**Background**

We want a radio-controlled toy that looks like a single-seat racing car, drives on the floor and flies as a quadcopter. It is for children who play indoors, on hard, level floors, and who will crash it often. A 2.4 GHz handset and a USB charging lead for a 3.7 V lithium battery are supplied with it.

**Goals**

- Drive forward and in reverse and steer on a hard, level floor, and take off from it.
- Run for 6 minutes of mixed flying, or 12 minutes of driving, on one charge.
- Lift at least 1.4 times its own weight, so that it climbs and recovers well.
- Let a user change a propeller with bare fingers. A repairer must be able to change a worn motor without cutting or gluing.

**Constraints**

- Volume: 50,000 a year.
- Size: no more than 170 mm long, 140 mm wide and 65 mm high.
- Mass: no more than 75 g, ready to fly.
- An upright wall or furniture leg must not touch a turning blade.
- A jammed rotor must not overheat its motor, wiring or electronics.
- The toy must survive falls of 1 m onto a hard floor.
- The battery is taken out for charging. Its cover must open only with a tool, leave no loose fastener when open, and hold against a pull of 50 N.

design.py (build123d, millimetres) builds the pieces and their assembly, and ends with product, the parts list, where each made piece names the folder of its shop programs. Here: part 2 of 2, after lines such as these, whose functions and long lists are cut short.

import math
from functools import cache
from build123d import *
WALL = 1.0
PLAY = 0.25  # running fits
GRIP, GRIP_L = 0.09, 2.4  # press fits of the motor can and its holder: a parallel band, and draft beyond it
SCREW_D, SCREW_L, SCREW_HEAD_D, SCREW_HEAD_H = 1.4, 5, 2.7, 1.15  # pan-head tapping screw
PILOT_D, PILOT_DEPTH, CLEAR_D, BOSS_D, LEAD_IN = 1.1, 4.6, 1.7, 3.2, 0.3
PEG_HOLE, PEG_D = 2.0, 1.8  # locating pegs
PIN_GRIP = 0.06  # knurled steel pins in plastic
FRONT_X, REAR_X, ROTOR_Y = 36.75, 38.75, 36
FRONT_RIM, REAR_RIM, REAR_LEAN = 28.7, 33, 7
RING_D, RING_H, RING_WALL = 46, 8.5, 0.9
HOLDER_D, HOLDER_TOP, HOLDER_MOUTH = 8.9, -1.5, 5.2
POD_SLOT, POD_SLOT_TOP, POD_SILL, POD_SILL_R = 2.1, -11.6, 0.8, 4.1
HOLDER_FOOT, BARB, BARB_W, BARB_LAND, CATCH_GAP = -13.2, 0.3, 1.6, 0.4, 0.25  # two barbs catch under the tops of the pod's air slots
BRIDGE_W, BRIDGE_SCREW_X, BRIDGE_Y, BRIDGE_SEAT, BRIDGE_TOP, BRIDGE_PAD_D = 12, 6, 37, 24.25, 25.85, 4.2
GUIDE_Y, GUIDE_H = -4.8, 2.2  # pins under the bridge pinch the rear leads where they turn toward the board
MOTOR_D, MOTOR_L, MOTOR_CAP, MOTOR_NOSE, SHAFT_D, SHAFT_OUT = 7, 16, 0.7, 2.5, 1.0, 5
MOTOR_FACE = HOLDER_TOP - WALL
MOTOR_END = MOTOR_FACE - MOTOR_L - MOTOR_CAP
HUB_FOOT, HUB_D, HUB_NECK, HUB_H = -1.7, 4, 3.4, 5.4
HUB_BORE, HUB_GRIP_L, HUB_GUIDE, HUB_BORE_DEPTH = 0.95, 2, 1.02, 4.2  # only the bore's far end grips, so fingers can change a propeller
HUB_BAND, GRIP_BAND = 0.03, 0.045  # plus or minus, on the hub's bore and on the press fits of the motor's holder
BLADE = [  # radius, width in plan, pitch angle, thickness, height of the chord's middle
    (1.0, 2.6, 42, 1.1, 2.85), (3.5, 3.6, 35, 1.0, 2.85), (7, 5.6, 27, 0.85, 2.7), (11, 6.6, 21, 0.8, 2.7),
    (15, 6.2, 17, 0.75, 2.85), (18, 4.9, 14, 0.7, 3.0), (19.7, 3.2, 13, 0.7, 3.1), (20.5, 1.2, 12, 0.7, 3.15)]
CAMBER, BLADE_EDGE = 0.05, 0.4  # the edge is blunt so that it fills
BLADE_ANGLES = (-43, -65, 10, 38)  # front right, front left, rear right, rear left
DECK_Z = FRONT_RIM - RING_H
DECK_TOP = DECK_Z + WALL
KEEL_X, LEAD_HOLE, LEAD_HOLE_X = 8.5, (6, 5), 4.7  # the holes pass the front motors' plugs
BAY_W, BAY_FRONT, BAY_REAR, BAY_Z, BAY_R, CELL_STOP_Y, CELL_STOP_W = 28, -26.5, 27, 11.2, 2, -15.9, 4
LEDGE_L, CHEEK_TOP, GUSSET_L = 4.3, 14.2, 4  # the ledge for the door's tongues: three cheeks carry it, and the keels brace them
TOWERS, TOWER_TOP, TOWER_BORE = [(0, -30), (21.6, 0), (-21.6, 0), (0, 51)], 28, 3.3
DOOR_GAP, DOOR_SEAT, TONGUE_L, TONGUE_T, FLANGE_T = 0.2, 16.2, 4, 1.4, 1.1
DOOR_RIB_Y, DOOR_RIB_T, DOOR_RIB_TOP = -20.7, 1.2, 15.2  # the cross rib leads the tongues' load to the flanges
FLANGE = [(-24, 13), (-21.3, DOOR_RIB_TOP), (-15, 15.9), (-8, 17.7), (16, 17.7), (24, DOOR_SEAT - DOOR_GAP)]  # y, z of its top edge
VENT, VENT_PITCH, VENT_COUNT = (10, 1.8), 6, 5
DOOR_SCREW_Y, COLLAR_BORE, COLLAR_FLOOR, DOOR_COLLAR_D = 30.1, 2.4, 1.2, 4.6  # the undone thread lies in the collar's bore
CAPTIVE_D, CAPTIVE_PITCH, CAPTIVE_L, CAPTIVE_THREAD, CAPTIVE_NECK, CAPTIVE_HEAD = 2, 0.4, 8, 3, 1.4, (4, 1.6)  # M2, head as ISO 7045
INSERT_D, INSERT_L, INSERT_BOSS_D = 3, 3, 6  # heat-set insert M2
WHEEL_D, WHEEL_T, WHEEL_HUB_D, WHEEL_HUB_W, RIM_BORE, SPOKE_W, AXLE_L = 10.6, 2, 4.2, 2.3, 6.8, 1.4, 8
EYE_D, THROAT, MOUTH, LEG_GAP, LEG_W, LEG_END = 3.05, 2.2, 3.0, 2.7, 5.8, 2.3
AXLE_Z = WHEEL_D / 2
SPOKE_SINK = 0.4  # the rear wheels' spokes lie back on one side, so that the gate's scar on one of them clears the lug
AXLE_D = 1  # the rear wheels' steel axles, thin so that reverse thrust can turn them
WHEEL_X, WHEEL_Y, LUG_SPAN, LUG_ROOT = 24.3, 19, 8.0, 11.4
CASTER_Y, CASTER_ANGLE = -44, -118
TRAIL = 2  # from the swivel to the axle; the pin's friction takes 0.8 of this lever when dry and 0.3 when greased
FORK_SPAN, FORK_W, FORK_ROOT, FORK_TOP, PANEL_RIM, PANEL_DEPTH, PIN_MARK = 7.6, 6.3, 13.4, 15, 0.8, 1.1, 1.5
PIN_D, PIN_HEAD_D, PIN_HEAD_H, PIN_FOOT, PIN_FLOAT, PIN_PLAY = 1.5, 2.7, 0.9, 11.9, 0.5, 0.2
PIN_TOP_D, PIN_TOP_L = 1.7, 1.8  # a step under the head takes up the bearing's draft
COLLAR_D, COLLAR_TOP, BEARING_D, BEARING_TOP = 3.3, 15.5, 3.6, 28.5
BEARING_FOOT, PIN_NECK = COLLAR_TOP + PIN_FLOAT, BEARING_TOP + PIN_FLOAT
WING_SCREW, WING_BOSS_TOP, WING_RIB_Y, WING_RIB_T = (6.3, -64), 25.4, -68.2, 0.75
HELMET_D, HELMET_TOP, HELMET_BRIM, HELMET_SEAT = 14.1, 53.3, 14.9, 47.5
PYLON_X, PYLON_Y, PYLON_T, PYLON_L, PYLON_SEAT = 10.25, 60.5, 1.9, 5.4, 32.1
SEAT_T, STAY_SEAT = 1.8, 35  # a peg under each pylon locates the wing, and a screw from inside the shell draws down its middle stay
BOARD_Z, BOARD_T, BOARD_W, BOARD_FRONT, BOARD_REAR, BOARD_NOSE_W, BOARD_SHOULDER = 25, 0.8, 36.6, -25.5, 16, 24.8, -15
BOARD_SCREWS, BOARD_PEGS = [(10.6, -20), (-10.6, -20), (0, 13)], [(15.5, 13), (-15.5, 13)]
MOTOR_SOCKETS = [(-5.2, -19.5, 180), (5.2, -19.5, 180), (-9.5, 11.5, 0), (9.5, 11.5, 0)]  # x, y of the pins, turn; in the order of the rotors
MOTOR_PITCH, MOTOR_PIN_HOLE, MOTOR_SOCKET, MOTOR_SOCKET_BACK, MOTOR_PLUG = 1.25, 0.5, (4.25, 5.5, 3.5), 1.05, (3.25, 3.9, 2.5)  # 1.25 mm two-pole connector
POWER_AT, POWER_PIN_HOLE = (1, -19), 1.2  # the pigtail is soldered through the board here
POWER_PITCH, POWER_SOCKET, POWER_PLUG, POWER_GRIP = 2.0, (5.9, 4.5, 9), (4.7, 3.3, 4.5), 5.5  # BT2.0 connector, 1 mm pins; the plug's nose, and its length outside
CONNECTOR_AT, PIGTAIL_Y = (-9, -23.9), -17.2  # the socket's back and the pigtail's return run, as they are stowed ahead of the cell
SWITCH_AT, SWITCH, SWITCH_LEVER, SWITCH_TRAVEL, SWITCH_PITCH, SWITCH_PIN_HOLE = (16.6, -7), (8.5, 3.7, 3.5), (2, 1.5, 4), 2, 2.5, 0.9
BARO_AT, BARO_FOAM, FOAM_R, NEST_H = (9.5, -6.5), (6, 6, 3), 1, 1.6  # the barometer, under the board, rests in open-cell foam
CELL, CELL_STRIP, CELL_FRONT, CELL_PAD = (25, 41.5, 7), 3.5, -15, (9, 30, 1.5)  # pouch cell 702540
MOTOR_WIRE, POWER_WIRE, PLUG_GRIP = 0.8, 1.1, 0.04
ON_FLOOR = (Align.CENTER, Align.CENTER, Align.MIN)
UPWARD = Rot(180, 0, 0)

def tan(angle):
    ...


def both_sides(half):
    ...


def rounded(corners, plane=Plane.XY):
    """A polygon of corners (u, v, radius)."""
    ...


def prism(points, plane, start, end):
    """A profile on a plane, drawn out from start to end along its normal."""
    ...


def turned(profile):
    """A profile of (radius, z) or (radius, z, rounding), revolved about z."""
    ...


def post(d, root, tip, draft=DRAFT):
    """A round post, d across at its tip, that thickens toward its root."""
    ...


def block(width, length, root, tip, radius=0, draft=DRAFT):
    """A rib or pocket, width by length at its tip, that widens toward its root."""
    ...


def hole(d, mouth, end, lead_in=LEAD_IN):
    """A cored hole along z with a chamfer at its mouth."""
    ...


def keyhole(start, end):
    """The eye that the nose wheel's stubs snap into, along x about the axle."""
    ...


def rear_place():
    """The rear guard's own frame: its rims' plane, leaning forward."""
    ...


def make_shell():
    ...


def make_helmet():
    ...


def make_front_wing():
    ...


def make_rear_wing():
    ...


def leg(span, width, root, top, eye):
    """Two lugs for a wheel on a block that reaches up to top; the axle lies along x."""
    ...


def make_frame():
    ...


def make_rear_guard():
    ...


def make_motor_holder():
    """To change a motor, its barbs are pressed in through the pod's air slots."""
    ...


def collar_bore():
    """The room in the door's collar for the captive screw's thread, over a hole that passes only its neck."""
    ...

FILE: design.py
def make_battery_door():
    width, front, rear = BAY_W + 0.2 - 2 * DOOR_GAP, BAY_FRONT - 0.1 + DOOR_GAP, BAY_REAR + WALL
    middle, top, high = (front + rear) / 2, BAY_Z + WALL, max(z for _, z in FLANGE)
    lean, root = (high - top) * tan(0.6), BAY_FRONT + LEDGE_L
    tip, tongue_w = root - TONGUE_L, KEEL_X - WALL - 2 * DOOR_GAP
    with BuildPart() as walls:
        with Locations((0, middle)):
            add(block(width - 2 * lean, rear - front - 2 * lean, top, high, BAY_R - lean, 0.6))
            add(block(width - 2 * FLANGE_T, rear - front - 2 * FLANGE_T, high, top, BAY_R - FLANGE_T, 0.6), mode=Mode.SUBTRACT)
        add(prism([(FLANGE[0][0] - 0.2, top), *FLANGE, (rear + 1, FLANGE[-1][1]), (rear + 1, top)], Plane.YZ, -BAY_W, BAY_W), mode=Mode.INTERSECT)
    with BuildPart() as door:
        with BuildSketch(Plane.XY.offset(BAY_Z)):
            with Locations((0, middle)):
                RectangleRounded(width, rear - front, BAY_R)
            with Locations((0, BAY_REAR)):
                SlotCenterToCenter(2 * (DOOR_SCREW_Y - BAY_REAR), DOOR_COLLAR_D + 0.4, rotation=90)
            with Locations((0, BAY_FRONT)):
                Rectangle(2 * KEEL_X + WALL + 2 * DOOR_GAP, 2 * (LEDGE_L + 2 * DOOR_GAP), mode=Mode.SUBTRACT)
            with Locations((0, CELL_FRONT + CELL[1] / 2)):
                with GridLocations(0, VENT_PITCH, 1, VENT_COUNT):
                    SlotOverall(*VENT, mode=Mode.SUBTRACT)
        extrude(amount=WALL)
        add(walls.part)
        # cross rib and tongues
        with Locations((0, DOOR_RIB_Y)):
            add(block(width - WALL, DOOR_RIB_T, top, DOOR_RIB_TOP - 0.1, draft=0.6))
        tongue = [(tip, top), (DOOR_RIB_Y, top), (DOOR_RIB_Y, top + TONGUE_T), (root - 1, top + TONGUE_T), (tip + 0.3, top + WALL), (tip, top + WALL - 0.3)]
        with GridLocations(KEEL_X, 0, 2, 1):
            add(prism(tongue, Plane.YZ, -tongue_w / 2, tongue_w / 2))
        # collar of the captive screw, tied to the back wall
        with Locations((0, DOOR_SCREW_Y)):
            add(post(DOOR_COLLAR_D, top, DOOR_SEAT))
        with Locations((0, rear)):
            add(block(DOOR_COLLAR_D - 1.4, WALL + 0.4, top, FLANGE[-1][1] - 0.1))
        add(collar_bore(), mode=Mode.SUBTRACT)
    return door.part


# ---------------------------------------------------------------- propellers, wheels, caster

def camber_line(row):
    """Five points along a blade's section, from its trailing edge to its leading edge."""
    radius, width, angle, _, height = row
    return [Vector(radius, s * width / 2, height + s * width / 2 * tan(angle) + CAMBER * width * (1 - s * s)) for s in (-1, -0.5, 0, 0.5, 1)]


def blade():
    sections = []
    for row in BLADE:
        half = [Vector(0, 0, (BLADE_EDGE + (row[3] - BLADE_EDGE) * full) / 2) for full in (0, 0.75, 1, 0.9, 0)]
        upper, lower = ([p + h * side for p, h in zip(camber_line(row), half)] for side in (1, -1))
        sections.append(Face(Wire([Edge.make_spline(upper), Edge.make_line(upper[-1], lower[-1]), Edge.make_spline(lower[::-1]), Edge.make_line(lower[0], upper[0])])))
    with BuildPart() as body:
        loft(sections)
    return body.part


def make_propeller_ccw():
    """Lifts when it turns anticlockwise, seen from above."""
    with BuildPart() as propeller:
        add(turned([(0, 0), (HUB_NECK / 2 - 0.05, 0), (HUB_NECK / 2, 0.9), (HUB_D / 2, 1.3), (HUB_D / 2, HUB_H, 1.3), (0, HUB_H)]))
        with PolarLocations(0, 2):
            add(blade())
        add([hole(HUB_GUIDE, 0, HUB_BORE_DEPTH - HUB_GRIP_L), hole(HUB_BORE, 0, HUB_BORE_DEPTH)], mode=Mode.SUBTRACT)  # press fit on the motor's 1 mm shaft
    return propeller.part


def make_propeller_cw():
    with BuildPart() as propeller:
        add(make_propeller_ccw())
        mirror(about=Plane.XZ, mode=Mode.REPLACE)
    return propeller.part


def wheel_disc():
    """Its axle lies along z."""
    hub, tread = WHEEL_HUB_W / 2, WHEEL_T / 2
    half = [(0, hub), (WHEEL_HUB_D / 2 - 0.3, hub), (WHEEL_HUB_D / 2 - 0.15, tread), (WHEEL_D / 2, tread, 0.85)]
    with BuildPart() as wheel:
        add(turned([*half, *[(p[0], -p[1], *p[2:]) for p in reversed(half)]]))
        with BuildSketch():
            Circle(RIM_BORE / 2)
            Circle(WHEEL_HUB_D / 2, mode=Mode.SUBTRACT)
            with PolarLocations(RIM_BORE / 2, 3):
                Rectangle(RIM_BORE, SPOKE_W, mode=Mode.SUBTRACT)
        extrude(amount=WHEEL_T, both=True, mode=Mode.SUBTRACT)
    return wheel.part


def make_nose_wheel():
    stub, end = (EYE_D - PLAY) / 2, AXLE_L / 2
    with BuildPart() as wheel:
        add(wheel_disc())
        add(turned([(0, end), (stub, end, 0.5), (stub, -end, 0.5), (0, -end)]))
    return wheel.part


def make_rear_wheel():
    with BuildPart() as wheel:
        add(wheel_disc())
        with Locations(Location(), UPWARD):
            add(hole(AXLE_D - PIN_GRIP, WHEEL_HUB_W / 2, 0, 0.2), mode=Mode.SUBTRACT)
        with BuildSketch(Plane.XY.offset(WHEEL_T / 2)):
            Circle(RIM_BORE / 2)
            Circle(WHEEL_HUB_D / 2, mode=Mode.SUBTRACT)
        extrude(amount=-SPOKE_SINK, mode=Mode.SUBTRACT)
    return wheel.part


def fork_panel():
    """The recess in the outer face of the fork's +x leg, with the mark of its ejector pin."""
    floor, top = FORK_SPAN / 2 - PANEL_DEPTH, FORK_TOP - PANEL_RIM
    with BuildPart() as panel:
        with BuildSketch(Plane.YZ.offset(floor)):
            with Locations((TRAIL, (AXLE_Z + 1.2 + top) / 2)):
                Rectangle(FORK_W - 2 * PANEL_RIM, top - AXLE_Z - 1.2)
            with Locations((TRAIL, AXLE_Z)):
                Circle(EYE_D / 2 + PANEL_RIM, mode=Mode.SUBTRACT)
        extrude(amount=2 * PANEL_DEPTH)
        with BuildSketch(Plane.YZ.offset(floor)):
            with Locations((TRAIL, (AXLE_Z + top) / 2 + 0.3)):
                Circle(PIN_MARK / 2)
        extrude(amount=-0.15)
    return panel.part


def make_caster_fork():
    with BuildPart() as fork:
        with Locations((0, TRAIL)):
            add(leg(FORK_SPAN, FORK_W, FORK_ROOT, FORK_TOP, keyhole))
        add([fork_panel(), fork_panel().mirror(Plane.YZ)], mode=Mode.SUBTRACT)
        add([post(COLLAR_D, FORK_TOP, COLLAR_TOP), post(COLLAR_D - 0.1, FORK_TOP, PIN_FOOT - 0.8)])
        add(hole(PIN_D - PIN_GRIP, COLLAR_TOP, PIN_FOOT, 0.2), mode=Mode.SUBTRACT)
    return fork.part


def pin_profile():
    """Radius and z of the caster pin, from its tip to the crown of its head."""
    shank, step, rim, dome = PIN_D / 2, PIN_TOP_D / 2, PIN_HEAD_D / 2, PIN_HEAD_H / 2
    ball = (rim ** 2 + dome ** 2) / (2 * dome)
    crown = [(r, PIN_NECK + PIN_HEAD_H - ball + math.sqrt(ball ** 2 - r ** 2)) for r in (rim * k / 6 for k in range(6, -1, -1))]
    return [(0, PIN_FOOT), (shank - 0.2, PIN_FOOT), (shank, PIN_FOOT + 0.3), (shank, PIN_NECK - PIN_TOP_L - 0.3), (step, PIN_NECK - PIN_TOP_L),
            (step, PIN_NECK - 0.2), (step + 0.2, PIN_NECK), (rim, PIN_NECK), *crown]


def make_caster_pin():
    """Its tip is knurled where it stands in the fork."""
    profile = pin_profile()
    with BuildPart() as pin:
        with BuildSketch(Plane.XZ):
            with BuildLine():
                Polyline(profile[-1], *profile[:-6])
                ThreePointArc(profile[-7], profile[-4], profile[-1])
            make_face()
        revolve(axis=Axis.Z)
    return pin.part


# ---------------------------------------------------------------- board and foam

def board_corners():
    return both_sides([(BOARD_NOSE_W / 2, BOARD_FRONT, 2), (BOARD_W / 2, BOARD_SHOULDER, 2), (BOARD_W / 2, BOARD_REAR, 2)])


def make_flight_board():
    with BuildPart() as board:
        extrude(rounded(board_corners()), BOARD_T)
        with Locations(*BOARD_SCREWS):
            Hole(CLEAR_D / 2)
        with Locations(*BOARD_PEGS):
            Hole(PEG_HOLE / 2)
        with Locations(*[(x + s * MOTOR_PITCH / 2, y) for x, y, _ in MOTOR_SOCKETS for s in (-1, 1)]):
            Hole(MOTOR_PIN_HOLE / 2)
        with Locations(POWER_AT):
            with GridLocations(POWER_PITCH, 0, 2, 1):
                Hole(POWER_PIN_HOLE / 2)
        with Locations(SWITCH_AT):
            with GridLocations(0, SWITCH_PITCH, 1, 3):
                Hole(SWITCH_PIN_HOLE / 2)
    return board.part


def foam_pad(width, length, thickness):
    with BuildPart() as pad:
        with BuildSketch():
            RectangleRounded(width, length, FOAM_R)
        extrude(amount=thickness)
    return pad.part


def make_barometer_foam():
    return foam_pad(*BARO_FOAM)


def make_cell_pad():
    return foam_pad(*CELL_PAD)


# ---------------------------------------------------------------- bought parts

def make_motor_can():
    with BuildPart() as can:
        add(turned([(0, -MOTOR_L), (MOTOR_D / 2, -MOTOR_L), (MOTOR_D / 2, 0, 0.4), (MOTOR_NOSE / 2, 0), (MOTOR_NOSE / 2, 0.5), (0, 0.5)]))
        with Locations((0, 0, 0.5)):
            Hole(SHAFT_D / 2 + 0.03, MOTOR_L - 1.5)
    return can.part


def make_motor_end_cap():
    with BuildPart() as cap:
        with Locations((0, 0, -MOTOR_L - MOTOR_CAP)):
            Cylinder(MOTOR_D / 2 - 0.2, MOTOR_CAP, align=ON_FLOOR)
    return cap.part


def make_motor_shaft():
    with BuildPart() as shaft:
        with Locations((0, 0, 2.1 - MOTOR_L)):
            Cylinder(SHAFT_D / 2, SHAFT_OUT + MOTOR_L - 2.1, align=ON_FLOOR)
        chamfer(shaft.edges().group_by(Axis.Z)[-1], 0.1)
    return shaft.part


def make_cell():
    width, length, thickness = CELL
    with BuildPart() as cell:
        with Locations((0, (length + CELL_STRIP) / 2)):
            Box(width, length - CELL_STRIP, thickness, align=ON_FLOOR)
        fillet(cell.edges().filter_by(Axis.Y), 1.5)
        fillet(cell.faces().sort_by(Axis.Y)[-1].edges(), 0.6)
    return cell.part


def make_cell_protection():
    width, _, thickness = CELL
    with BuildPart() as strip:
        with Locations((0, CELL_STRIP / 2, thickness / 2)):
            Box(width - 1.5, CELL_STRIP, thickness - 2)
        fillet(strip.faces().sort_by(Axis.Y)[0].edges(), 0.5)
    return strip.part


def motor_plug(tight):
    """In its socket's coordinates; the rib on top is its key."""
    width, length, height = MOTOR_PLUG
    mouth = MOTOR_SOCKET[1] - MOTOR_SOCKET_BACK
    with BuildPart() as plug:
        with Locations((0, mouth - length / 2 + 0.8, 0.5)):
            Box(width + tight, length, height, align=ON_FLOOR)
            Box(1, length, height + 0.5, align=ON_FLOOR)
        with Locations((0, mouth + 0.4, 0.5)):
            Box(MOTOR_SOCKET[0], 0.8, height, align=ON_FLOOR)
    return plug.part


def make_motor_plug():
    return motor_plug(PLUG_GRIP)


def make_motor_socket():
    """Right-angled: the pins go down at the origin, and the mouth faces +y."""
    with BuildPart() as socket:
        with Locations((0, MOTOR_SOCKET[1] / 2 - MOTOR_SOCKET_BACK)):
            Box(*MOTOR_SOCKET, align=ON_FLOOR)
        add(motor_plug(0), mode=Mode.SUBTRACT)
        with Locations((0, 0, -2)):
            with GridLocations(MOTOR_PITCH, 0, 2, 1):
                Cylinder(MOTOR_PIN_HOLE / 2 - 0.08, 2, align=ON_FLOOR)
    return socket.part


def battery_plug(tight):
    """In its socket's coordinates: the nose with its key, and the grip that stands outside."""
    width, length, depth = POWER_PLUG
    with BuildPart() as plug:
        with Locations((0, 0, POWER_SOCKET[2] - depth)):
            Box(width + tight, length, depth, align=ON_FLOOR)
            with Locations((0, -0.3)):
                Box(1.2, length + 0.6, depth, align=ON_FLOOR)
        with Locations((0, 0, POWER_SOCKET[2])):
            Box(POWER_SOCKET[0] - 0.4, POWER_SOCKET[1] - 0.4, POWER_GRIP, align=ON_FLOOR)
        with Locations((0, 0, POWER_SOCKET[2] + POWER_GRIP - 1)):
            Box(*POWER_SOCKET[:2], 1, align=ON_FLOOR)
    return plug.part


def make_battery_plug():
    return battery_plug(PLUG_GRIP)


def make_battery_socket():
    """The pigtail's leads enter its back, at z = 0."""
    with BuildPart() as socket:
        Box(*POWER_SOCKET, align=ON_FLOOR)
        add(battery_plug(0), mode=Mode.SUBTRACT)
    return socket.part


def make_switch_body():
    length, width, height = SWITCH
    with BuildPart() as body:
        Box(length - 0.4, width - 0.4, height, align=ON_FLOOR)
        with Locations((0, 0, 0.8)):
            Box(length, width, height - 0.8, align=ON_FLOOR)
        with Locations((0, 0, height)):
            Box(SWITCH_LEVER[0] + SWITCH_TRAVEL + 0.2, SWITCH_LEVER[1] + 0.2, 2, mode=Mode.SUBTRACT)
        with Locations((0, 0, -3.2)):
            with GridLocations(SWITCH_PITCH, 0, 3, 1):
                Box(0.6, 0.4, 3.2, align=ON_FLOOR)
    return body.part


def make_switch_lever():
    length, width, height = SWITCH_LEVER
    with BuildPart() as lever:
        with Locations((-SWITCH_TRAVEL / 2, 0, SWITCH[2] - 0.95)):
            Box(length, width, height + 0.95, align=ON_FLOOR)
    return lever.part


def make_screw():
    with BuildPart() as screw:
        add(turned([(0, -SCREW_L), (0.15, -SCREW_L), (SCREW_D / 2, 1.1 - SCREW_L), (SCREW_D / 2, 0), (SCREW_HEAD_D / 2, 0), (SCREW_HEAD_D / 2, 0.65), (0.95, SCREW_HEAD_H), (0, SCREW_HEAD_H)]))
        with Locations((0, 0, SCREW_HEAD_H)):
            with PolarLocations(0, 2, angular_range=180):
                Box(1.4, 0.35, 1.2, mode=Mode.SUBTRACT)
    return screw.part


def make_door_screw():
    """Its thread is wound through the door's narrower hole once, and then can't fall out."""
    head, high, thread, neck = CAPTIVE_HEAD[0] / 2, CAPTIVE_HEAD[1], CAPTIVE_D / 2, CAPTIVE_NECK / 2
    shoulder = CAPTIVE_THREAD - CAPTIVE_L
    with BuildPart() as screw:
        add(turned([(0, -CAPTIVE_L), (thread - 0.25, -CAPTIVE_L), (thread, 0.25 - CAPTIVE_L), (thread, shoulder), (neck, shoulder), (neck, 0),
                    (head, 0), (head, 0.7), (1.2, high), (0, high)]))
        with Locations((0, 0, high)):
            with PolarLocations(0, 2, angular_range=180):
                Box(2, 0.5, 2, mode=Mode.SUBTRACT)
    return screw.part


def make_insert():
    with BuildPart() as insert:
        with Locations((0, 0, -INSERT_L)):
            Cylinder(INSERT_D / 2, INSERT_L, align=ON_FLOOR)
        Hole(CAPTIVE_D / 2)
    return insert.part


def make_axle():
    with BuildPart() as axle:
        Cylinder(AXLE_D / 2, AXLE_L)
        chamfer(axle.edges().filter_by(GeomType.CIRCLE), 0.15)
    return axle.part


# ---------------------------------------------------------------- places

ROTORS = ["front right rotor", "front left rotor", "rear right rotor", "rear left rotor"]
RIMS = [Pos(-FRONT_X, -ROTOR_Y, FRONT_RIM), Pos(FRONT_X, -ROTOR_Y, FRONT_RIM), rear_place() * Pos(-REAR_X, 0), rear_place() * Pos(REAR_X, 0)]
MOTORS = [rim * Pos(0, 0, MOTOR_FACE) for rim in RIMS]
HUBS = [rim * Pos(0, 0, HUB_FOOT) * Rot(0, 0, angle) for rim, angle in zip(RIMS, BLADE_ANGLES)]
SOCKETS = [Pos(x, y, BOARD_Z + BOARD_T) * Rot(0, 0, turn) for x, y, turn in MOTOR_SOCKETS]
POWER = Pos(*CONNECTOR_AT, CHEEK_TOP + POWER_SOCKET[0] / 2) * Rot(0, 90, 0)
SWITCH_PLACE = Pos(*SWITCH_AT, BOARD_Z) * Rot(0, 0, 90) * UPWARD
CASTER = Pos(0, CASTER_Y) * Rot(0, 0, CASTER_ANGLE)
AXLES = [CASTER * Pos(0, TRAIL, AXLE_Z) * Rot(0, 90, 0) * Rot(0, 0, 15), *[Pos(s * WHEEL_X, WHEEL_Y, AXLE_Z) * Rot(0, 90, 0) for s in (-1, 1)]]
SCREWS = {
    "wing": [Pos(s * WING_SCREW[0], WING_SCREW[1], DECK_Z) * UPWARD for s in (-1, 1)],
    "bridge": [Pos(s * BRIDGE_SCREW_X, BRIDGE_Y, BRIDGE_SEAT + WALL) for s in (-1, 1)],
    "board": [Pos(x, y, BOARD_Z + BOARD_T) for x, y in BOARD_SCREWS],
    "helmet": [Pos(0, 0, HELMET_SEAT - WALL) * UPWARD],
    "shell": [Pos(x, y, TOWER_TOP - WALL) * UPWARD for x, y in TOWERS],
    "rear wing": [Pos(0, PYLON_Y, STAY_SEAT - WALL) * UPWARD],
}


def point(place, x=0, y=0, z=0):
    return [round(v, 3) for v in (place * Pos(x, y, z)).position]


def way(place, x=0, y=0, z=1):
    return [round(v, 5) for v in (place * Pos(x, y, z)).position - place.position]


def screws(group):
    """The names of the screws of that group."""
    names = list(SCREWS)
    first = sum(len(SCREWS[name]) for name in names[:names.index(group)])
    return [f"Screw-{first + k + 1}" for k in range(len(SCREWS[group]))]


def cable(d, colour, route):
    return {"d": d, "finish": f"{colour} plastic", "through": [["frame", at, heading] for at, heading in route]}


def motor_lead(k, pole, colour):
    """From a motor's end cap out of its pod, along the inner strut and through the body to its plug. Pole 1, the plus, goes to pin 1."""
    rim, out, front = RIMS[k], (-1, 1)[k % 2], k < 2
    apart, channel, bend = -out * pole * MOTOR_WIRE / 2, -RING_H - 1, 3.2 * MOTOR_WIRE
    beside, cap = MOTOR_D / 2 + MOTOR_WIRE, MOTOR_END + 0.3
    arm_end = FRONT_X - KEEL_X - 0.2 if front else REAR_X - 2 * BRIDGE_SCREW_X - 1
    local = [((beside - 2 * bend, 3 * apart, cap), (0, 0, -1)), ((beside - bend, 1.5 * apart, cap - bend), (1, -apart / 2, 0)),
             ((beside, apart, cap), (0, 0, 1)), ((beside + 1.7, apart, HOLDER_FOOT), (0.5, 0, 1)),
             ((beside + 6, apart, channel), (1, 0, 0)), ((arm_end, apart, channel), (1, 0, 0))]
    if not front:
        local.append(((REAR_X - MOTOR_SOCKETS[3][0] + apart, GUIDE_Y, channel), (0, -1, 0)))
    route = [(point(rim, -out * x, y, z), way(rim, -out * u, v, w)) for (x, y, z), (u, v, w) in local]
    plug = point(SOCKETS[k], pole * MOTOR_PITCH / 2, MOTOR_SOCKET[1] - MOTOR_SOCKET_BACK + 0.8, MOTOR_SOCKET[2] / 2)
    x, y, z = plug
    if front:
        route += [([x, apart - ROTOR_Y, FRONT_RIM + channel + FRONT_X - arm_end - abs(x)], [0, 0, 1]), ([x, 5.5 - ROTOR_Y, z], [0, 1, 0])]
    else:
        route.append(([x, y + 2, z], [0, -1, 0]))
    return cable(MOTOR_WIRE, colour, [*route, (plug, [0, 1 if front else -1, 0])])


def pigtail(pole, colour):
    """From the board down through the deck and once round to the socket: long enough for the socket to hang out of the bay. Pole 1 is the plus."""
    back, y, z = point(POWER, -pole * POWER_PITCH / 2)
    x, turn, bend = POWER_AT[0] - pole * POWER_PITCH / 2, (PIGTAIL_Y - y) / 2, 5 * POWER_WIRE - pole * POWER_PITCH / 2
    return cable(POWER_WIRE, colour, [([x, POWER_AT[1], BOARD_Z], [0, 0, -1]), ([x - bend, PIGTAIL_Y - 0.6, z], [-1, 0.2, 0]), ([back, PIGTAIL_Y, z], [-1, 0, 0]),
                                      ([back - turn, y + turn, z], [0, -1, 0]), ([back, y, z], [1, 0, 0])])


def cell_lead(pole, colour):
    """From the cell's protection board along its end and once round to the plug."""
    back, y, z = point(POWER, -pole * POWER_PITCH / 2, 0, POWER_SOCKET[2] + POWER_GRIP)
    run, start, low = CELL_FRONT - 0.8, CONNECTOR_AT[0] + 2, z - 0.8
    turn = (run - y) / 2
    return cable(POWER_WIRE, colour, [([start, CELL_FRONT, low], [1, -0.4, 0]), ([start + 4, run, low], [1, 0, 0]), ([back + 1, run, z], [1, 0, 0]),
                                      ([back + 1 + turn, y + turn, z], [0, -1, 0]), ([back + 1, y, z], [-1, 0, 0]), ([back, y, z], [-1, 0, 0])])


if __name__ == "__main__":
    holder, can, end_cap, shaft = make_motor_holder(), make_motor_can(), make_motor_end_cap(), make_motor_shaft()
    ccw, cw, wheel, axle, screw = make_propeller_ccw(), make_propeller_cw(), make_rear_wheel(), make_axle(), make_screw()
    socket, plug = make_motor_socket(), make_motor_plug()

    assembly = Compound(children=[
        Location() * make_frame(),  # Frame-1
        rear_place() * make_rear_guard(),  # Rear guard-1
        Location() * make_front_wing(),  # Front wing-1
        Location() * make_shell(),  # Body shell-1
        Location() * make_helmet(),  # Helmet-1
        Location() * make_rear_wing(),  # Rear wing-1
        Location() * make_battery_door(),  # Battery door-1
        Pos(0, DOOR_SCREW_Y, BAY_Z) * UPWARD * make_door_screw(),  # Door screw-1
        Pos(0, DOOR_SCREW_Y, DOOR_SEAT) * UPWARD * make_insert(),  # Insert-1
        *[place * holder for place in RIMS],  # Motor holder
        *[place * can for place in MOTORS],  # Motor can
        *[place * end_cap for place in MOTORS],  # Motor end cap
        *[place * shaft for place in MOTORS],  # Motor shaft
        *[place * ccw for place in (HUBS[0], HUBS[3])],  # Propeller CCW
        *[place * cw for place in (HUBS[1], HUBS[2])],  # Propeller CW
        CASTER * make_caster_fork(),  # Caster fork-1
        CASTER * make_caster_pin(),  # Caster pin-1
        AXLES[0] * make_nose_wheel(),  # Nose wheel-1
        *[place * wheel for place in AXLES[1:]],  # Rear wheel
        *[place * axle for place in AXLES[1:]],  # Axle
        Pos(0, 0, BOARD_Z) * make_flight_board(),  # Flight board-1
        Pos(*BARO_AT, DECK_TOP) * make_barometer_foam(),  # Barometer foam-1
        *[place * socket for place in SOCKETS],  # Motor socket
        *[place * plug for place in SOCKETS],  # Motor plug
        POWER * make_battery_socket(),  # Battery socket-1
        POWER * make_battery_plug(),  # Battery plug-1
        SWITCH_PLACE * make_switch_body(),  # Switch body-1
        SWITCH_PLACE * make_switch_lever(),  # Switch lever-1
        Pos(0, CELL_FRONT, BAY_Z + WALL) * make_cell(),  # Cell-1
        Pos(0, CELL_FRONT, BAY_Z + WALL) * make_cell_protection(),  # Cell protection-1
        Pos(0, CELL_FRONT + (CELL[1] + CELL_STRIP) / 2, BAY_Z + WALL + CELL[2]) * make_cell_pad(),  # Cell pad-1
        *[place * screw for group in SCREWS.values() for place in group],  # Screw
    ])

    # The fast winding: the usual 46000 rpm one would barely lift the craft on these propellers
    MOTOR = "coreless motor 7 x 16, shaft 1, 3.7 V, 60000 rpm, 2 A"
    # A flight cell; its thermistor sits on the protection board, so it has two leads. It is charged outside the craft
    BATTERY = "lithium polymer pouch cell 702540, 3.7 V, 600 mAh, 25 C, with protection board and thermistor"
    SLIDE_SWITCH = "slide switch SPDT, 8.5 x 3.7, 2 mm travel, lever 4"
    RED, BLACK, YELLOW = "#f23a3c plastic", "#1d1d1f plastic", "#fcc21b plastic"
    UP, DOWN = [0, 0, 1], [0, 0, -1]
    motors = [[f"Motor can-{k}", f"Motor end cap-{k}", f"Motor shaft-{k}"] for k in (1, 2, 3, 4)]
    propellers = ["Propeller CCW-1", "Propeller CW-1", "Propeller CW-2", "Propeller CCW-2"]
    SPIN = (1, -1, -1, 1)

    def rotors(front, rear):
        return {name: spin * turns * 360 for name, spin, turns in zip(ROTORS, SPIN, (front, front, rear, rear))}

    def fit(d, band, *at):
        return {"at": [round(v, 3) for v in at], "d": round(d, 3), "size": [-band, band]}

    POD_GRIP_Z, CAN_GRIP_Z = POD_SLOT_TOP + GRIP_L / 2, MOTOR_FACE - GRIP_L / 2

    product = {
        "name": "Land and Sky Racer",
        "yearly": 50000,
        "pieces": {
            "Frame": {"folder": "frame", "material": "PP", "finish": RED},
            "Rear guard": {"folder": "rear_guard", "material": "PP", "finish": BLACK},
            "Front wing": {"folder": "front_wing", "material": "PP", "finish": RED},
            "Body shell": {"folder": "body_shell", "material": "PP", "finish": YELLOW},
            "Helmet": {"folder": "helmet", "material": "ABS", "finish": BLACK},
            "Rear wing": {"folder": "rear_wing", "material": "PP", "finish": RED},
            "Battery door": {"folder": "battery_door", "material": "ABS", "finish": RED},
            "Motor holder": {"folder": "motor_holder", "material": "PP", "finish": BLACK},
            "Propeller CCW": {"folder": "propeller_ccw", "material": "PA6", "finish": BLACK},
            "Propeller CW": {"folder": "propeller_cw", "material": "PA6", "finish": BLACK},
            "Caster fork": {"folder": "caster_fork", "material": "acetal (POM)", "finish": BLACK},
            "Caster pin": {"folder": "caster_pin", "material": "stainless steel 304", "finish": "stainless steel"},
            "Nose wheel": {"folder": "nose_wheel", "material": "PA6", "finish": RED},
            "Rear wheel": {"folder": "rear_wheel", "material": "PA6", "finish": RED},
            "Flight board": {"folder": "flight_board", "material": "FR4", "finish": "green"},
            "Barometer foam": {"folder": "barometer_foam", "material": "foam", "finish": "black foam"},
            "Cell pad": {"folder": "cell_pad", "material": "foam", "finish": "black foam"},
            "Motor can": {"bought": MOTOR, "material": "steel, nickel plated", "finish": "nickel", "grams": 2.5},
            "Motor end cap": {"bought": MOTOR, "material": "nylon", "finish": "#4aa3d8 plastic", "grams": 0.05},
            "Motor shaft": {"bought": MOTOR, "material": "stainless steel", "finish": "steel", "grams": 0.15},
            "Motor socket": {"bought": "board socket, 2 poles, 1.25 mm, right angle, 2.5 A", "material": "nylon", "finish": "white plastic", "grams": 0.07},
            "Motor plug": {"bought": "keyed crimp plug, 2 poles, 1.25 mm, 2.5 A", "material": "nylon", "finish": "white plastic", "grams": 0.05},
            "Battery socket": {"bought": "cable socket BT2.0 on a pigtail, 2 poles, solid 1 mm pins, 9 A", "material": "nylon", "finish": "white plastic", "grams": 0.25},
            "Battery plug": {"bought": "keyed battery plug BT2.0, 2 poles, 9 A", "material": "nylon", "finish": "white plastic", "grams": 0.25},
            "Switch body": {"bought": SLIDE_SWITCH, "material": "zinc steel", "finish": "zinc steel", "grams": 0.24},
            "Switch lever": {"bought": SLIDE_SWITCH, "material": "pom", "finish": "black plastic", "grams": 0.04},
            "Cell": {"bought": BATTERY, "material": "foil pouch, lithium polymer", "finish": "silver foil", "grams": 14.5},
            "Cell protection": {"bought": BATTERY, "material": "circuit board under polyimide tape", "finish": "yellow tape", "grams": 0.6},
            "Screw": {"bought": f"TAPPING {SCREW_D}x{SCREW_L}"},
            "Door screw": {"bought": f"captive pan head screw M{CAPTIVE_D} x {CAPTIVE_L}, cross recess, necked to {CAPTIVE_NECK}", "material": "steel, zinc plated", "finish": "zinc steel", "grams": 0.25,
                           "threads": [{"male": True, "d": CAPTIVE_D, "pitch": CAPTIVE_PITCH, "from": [0, 0, CAPTIVE_THREAD - CAPTIVE_L], "to": [0, 0, -CAPTIVE_L]}]},
            "Insert": {"bought": f"INSERT M{CAPTIVE_D}x{INSERT_L}"},
            "Axle": {"bought": f"toy axle {AXLE_D} x {AXLE_L}, knurled in the middle", "material": "steel, nickel plated", "finish": "nickel", "grams": 0.05},
        },
        "bodies": {
            "frame": ["Frame-1"],
            **{name: [motor[2], propeller] for name, motor, propeller in zip(ROTORS, motors, propellers)},
            "caster": ["Caster fork-1", "Caster pin-1"],
            "nose wheel": ["Nose wheel-1"], "right wheel": ["Rear wheel-1", "Axle-1"], "left wheel": ["Rear wheel-2", "Axle-2"],
            "switch": ["Switch lever-1"],
        },
        "joins": [
            *[[f"Motor can-{k}", f"Motor holder-{k}", "press"] for k in (1, 2, 3, 4)],
            *[[f"Motor holder-{k}", pod, join] for k, pod in enumerate(("Frame-1", "Frame-1", "Rear guard-1", "Rear guard-1"), 1) for join in ("press", "snap")],
            *[[propeller, motor[2], "press"] for propeller, motor in zip(propellers, motors)],
            ["Nose wheel-1", "Caster fork-1", "snap"], ["Caster pin-1", "Caster fork-1", "press"],
            *[[f"Axle-{k}", f"Rear wheel-{k}", "press"] for k in (1, 2)],
            ["Insert-1", "Frame-1", "press"],  # pressed in hot
            *[[f"Motor socket-{k}", "Flight board-1", "solder"] for k in (1, 2, 3, 4)],
            *[[f"Motor plug-{k}", f"Motor socket-{k}", "press"] for k in (1, 2, 3, 4)],
            ["Battery plug-1", "Battery socket-1", "press"], ["Battery socket-1", "Frame-1", "rests"],
            ["Switch body-1", "Flight board-1", "solder"],
            ["Barometer foam-1", "Frame-1", "press"], ["Cell pad-1", "Cell-1", "glue"],  # the pad is self-adhesive
        ],
        # The plain press fits that carry the rotors stay tight over their whole bands. The nylon propellers are moisture-conditioned before they are gauged and pressed on
        "tolerances": {
            **{name: {"features": [fit(HUB_BORE, HUB_BAND, 0, 0, HUB_BORE_DEPTH - HUB_GRIP_L / 2)]} for name in ("Propeller CCW", "Propeller CW")},
            "Motor holder": {"features": [fit(MOTOR_D - GRIP, GRIP_BAND, 0, 0, CAN_GRIP_Z), fit(HOLDER_D, GRIP_BAND, 0, 0, POD_GRIP_Z)]},
            "Frame": {"features": [fit(HOLDER_D - GRIP, GRIP_BAND, s * FRONT_X, -ROTOR_Y, FRONT_RIM + POD_GRIP_Z) for s in (-1, 1)]},
            "Rear guard": {"features": [fit(HOLDER_D - GRIP, GRIP_BAND, s * REAR_X, 0, POD_GRIP_Z) for s in (-1, 1)]},
        },
        "joints": [
            *[{"name": name, "type": "hinge", "on": "frame", "moves": name, "at": point(place), "axis": way(place)} for name, place in zip(ROTORS, MOTORS)],
            {"name": "caster", "type": "hinge", "on": "frame", "moves": "caster", "at": [0, CASTER_Y, FORK_TOP], "axis": UP},
            *[{"name": name, "type": "hinge", "on": on, "moves": name, "at": point(place), "axis": way(place)}
              for name, on, place in zip(("nose wheel", "right wheel", "left wheel"), ("caster", "frame", "frame"), AXLES)],
            {"name": "power switch", "type": "slide", "on": "frame", "moves": "switch", "at": point(SWITCH_PLACE, z=SWITCH[2]), "axis": way(SWITCH_PLACE, 1, 0, 0),
             "range": [0, SWITCH_TRAVEL], "holds_by": ["Switch lever-1", "Switch body-1"]},
        ],
        "stops": [{"joint": "power switch", "at": at, "between": ["Switch lever-1", "Switch body-1"]} for at in (0, SWITCH_TRAVEL)],
        # Direct drive. A hover takes 0.155 N a rotor: 30000 rpm, 0.67 mN m, 1.3 A. Full throttle gives 0.25 N at 38000 rpm and 2 A; the peak is at the limit of 2.2 A
        "drives": [{"joint": name, "by": [motor[0], motor[2]], "rated": 0.0007, "peak": 0.0012, "speed": 38000 * 6} for name, motor in zip(ROTORS, motors)],
        "balances": True,  # it flies
        # The leaning rear rotors push with 0.03 N either way. Axles, stubs and the caster's pin run in silicone grease;
        # on a hard, level floor the wheels then drag with 0.014 N forward and 0.023 N in reverse, rolling resistance included.
        "rolls": {"along": [0, -1, 0], "wheels": [["right wheel", "Rear wheel-1"], ["left wheel", "Rear wheel-2"]]},
        # Rail CELL: the cell, 3.7 V, 15 A at most, through its two leads, the 9 A plug and the pigtail (all 22 AWG) to J1.
        # Rail VBAT: CELL behind the main transistor Q11, which the power switch SW1 turns on; 3.7 A in a hover, 8 A at full throttle, 8.8 A with all motors at their limit.
        # Rail +3V0: regulator U5, fed from CELL through SW1 (0.5 A); 3.0 V, 60 mA, for the controller U1, the radio U2, the inertial sensor U3, the barometer U4 and two lamps, all on the board.
        # Front right and front left motor: switched by Q1 and Q2 with diodes D1 and D2; two leads (26 AWG) each to J2 and J3.
        # Rear right and rear left motor: either way, from the H-bridges Q3 to Q6 and Q7 to Q10, each gate on an output of its own; two leads each to J4 and J5.
        # Each motor runs on 2 A at most, and its 0.68 ohm winding would stall at 5.5 A. U1 reads each motor's shunt in every pulse, holds start, reversal
        #   and stall to 2.2 A (plugs: 2.5 A), and stops all four after 0.3 s at that limit. Behind that, each motor has a resettable fuse, F1 to F4, that holds 2.6 A cold and trips at 5 A.
        # Stop: SW1 off takes the supply from all motors and from the controller. There are no brakes or encoders.
        "cables": [
            *[motor_lead(k, pole, colour) for k, spin in enumerate(SPIN) for pole, colour in zip((1, -1), ("white", "black") if spin > 0 else ("red", "blue"))],
            *[lead(pole, colour) for lead in (pigtail, cell_lead) for pole, colour in ((1, "red"), (-1, "black"))],
        ],
        "order": [
            {"put": ["Frame-1"]},
            {"put": ["Insert-1"], "from": DOWN, "travel": 10},
            # Axles, the caster's pin and the nose wheel's stubs are greased as they go in
            {"put": ["Rear wheel-1", "Rear wheel-2"], "from": DOWN, "travel": 12},
            *[{"put": [f"Axle-{k}"], "from": [side, 0, 0], "travel": 12} for k, side in ((1, -1), (2, 1))],
            {"put": ["Caster pin-1"], "from": UP, "travel": 22},
            {"group": "caster", "steps": [{"put": ["Caster fork-1"]}, {"put": ["Nose wheel-1"], "from": DOWN, "travel": 12}]},
            {"put": ["@caster"], "from": DOWN, "travel": 20},
            *[{"group": f"motor {k}", "steps": [{"put": [f"Motor holder-{k}"]}, {"put": motor, "from": way(place, z=-1), "travel": 18}]}
              for k, (motor, place) in enumerate(zip(motors, MOTORS), 1)],
            # Each motor's plug drops straight through its pod ahead of it; the leads are then laid into slot, channel and pinches from below
            *[{"put": [f"@motor {k}"], "from": UP, "travel": 25} for k in (1, 2)],
            {"group": "rear drive", "steps": [{"put": ["Rear guard-1"]}, *[{"put": [f"@motor {k}"], "from": way(MOTORS[2]), "travel": 25} for k in (3, 4)]]},
            {"put": ["@rear drive"], "from": UP, "travel": 25},
            {"put": screws("bridge"), "from": UP, "travel": 15},
            {"put": ["Front wing-1"], "from": UP, "travel": 20},
            {"put": screws("wing"), "from": DOWN, "travel": 15},
            {"put": ["Barometer foam-1"], "from": UP, "travel": 12},
            {"group": "electronics", "steps": [
                {"put": ["Flight board-1"]},
                {"put": [f"Motor socket-{k}" for k in (1, 2, 3, 4)], "from": UP, "travel": 8},
                {"put": ["Switch body-1", "Switch lever-1"], "from": DOWN, "travel": 8}]},
            # The pigtail, soldered to the board, drops through the deck into the bay with its socket
            {"put": ["@electronics"], "from": UP, "travel": 20},
            {"put": screws("board"), "from": UP, "travel": 15},
            {"put": ["Motor plug-1", "Motor plug-2"], "path": [[0, -13.2, 0], [0, 0, -20]]},
            {"put": ["Motor plug-3", "Motor plug-4"], "path": [[0, 5, 0], [0, 0, 12]]},
            {"group": "body", "steps": [
                {"put": ["Body shell-1"]},
                {"put": ["Helmet-1"], "from": UP, "travel": 20},
                {"put": screws("helmet"), "from": DOWN, "travel": 30},
                {"put": ["Rear wing-1"], "from": UP, "travel": 15},
                {"put": screws("rear wing"), "from": DOWN, "travel": 20}]},
            {"put": ["@body"], "from": UP, "travel": 25},
            {"put": screws("shell"), "from": DOWN, "travel": 30},
            {"put": propellers[:2], "from": UP, "travel": 12},
            {"put": propellers[2:], "from": way(MOTORS[2]), "travel": 12},
            {"group": "battery", "steps": [{"put": ["Cell-1", "Cell protection-1"]}, {"put": ["Cell pad-1"], "from": UP, "travel": 5}]},
            {"put": ["@battery"], "from": DOWN, "travel": 20},
            # Plug and socket are mated outside the bay, on their leads, and then tucked in ahead of the cell
            {"group": "connector", "steps": [{"put": ["Battery socket-1"]}, {"put": ["Battery plug-1"], "from": [1, 0, 0], "travel": 6}]},
            {"put": ["@connector"], "path": [[0, 4.6, 0], [0, 0, -15]]},
            {"put": ["Battery door-1"], "turn": {"at": [0, BAY_FRONT + LEDGE_L, BAY_Z + WALL], "axis": [1, 0, 0], "angle": -12}, "path": [[0, 4.5, -1], [0, 0, -15]]},
            {"put": ["Door screw-1"], "from": DOWN, "travel": 12},
        ],
        "show": [
            {"move": {"power switch": SWITCH_TRAVEL}, "seconds": 0.4},
            {"move": {**rotors(0, 1), "caster": -CASTER_ANGLE}, "seconds": 0.6},
            {"move": {**rotors(0, 6), "roll": 100, "nose wheel": 1080}, "seconds": 1.6},
            {"move": {**rotors(0, 2), "roll": 0, "caster": -180 - CASTER_ANGLE, "nose wheel": 2160}, "seconds": 1.4},
            {"move": rotors(8, 10), "seconds": 2, "steady": True},
        ],
        "spec": {"size": [124, 150, None], "grams": 58, "volts": 3.7, "run_hours": 0.1},
    }
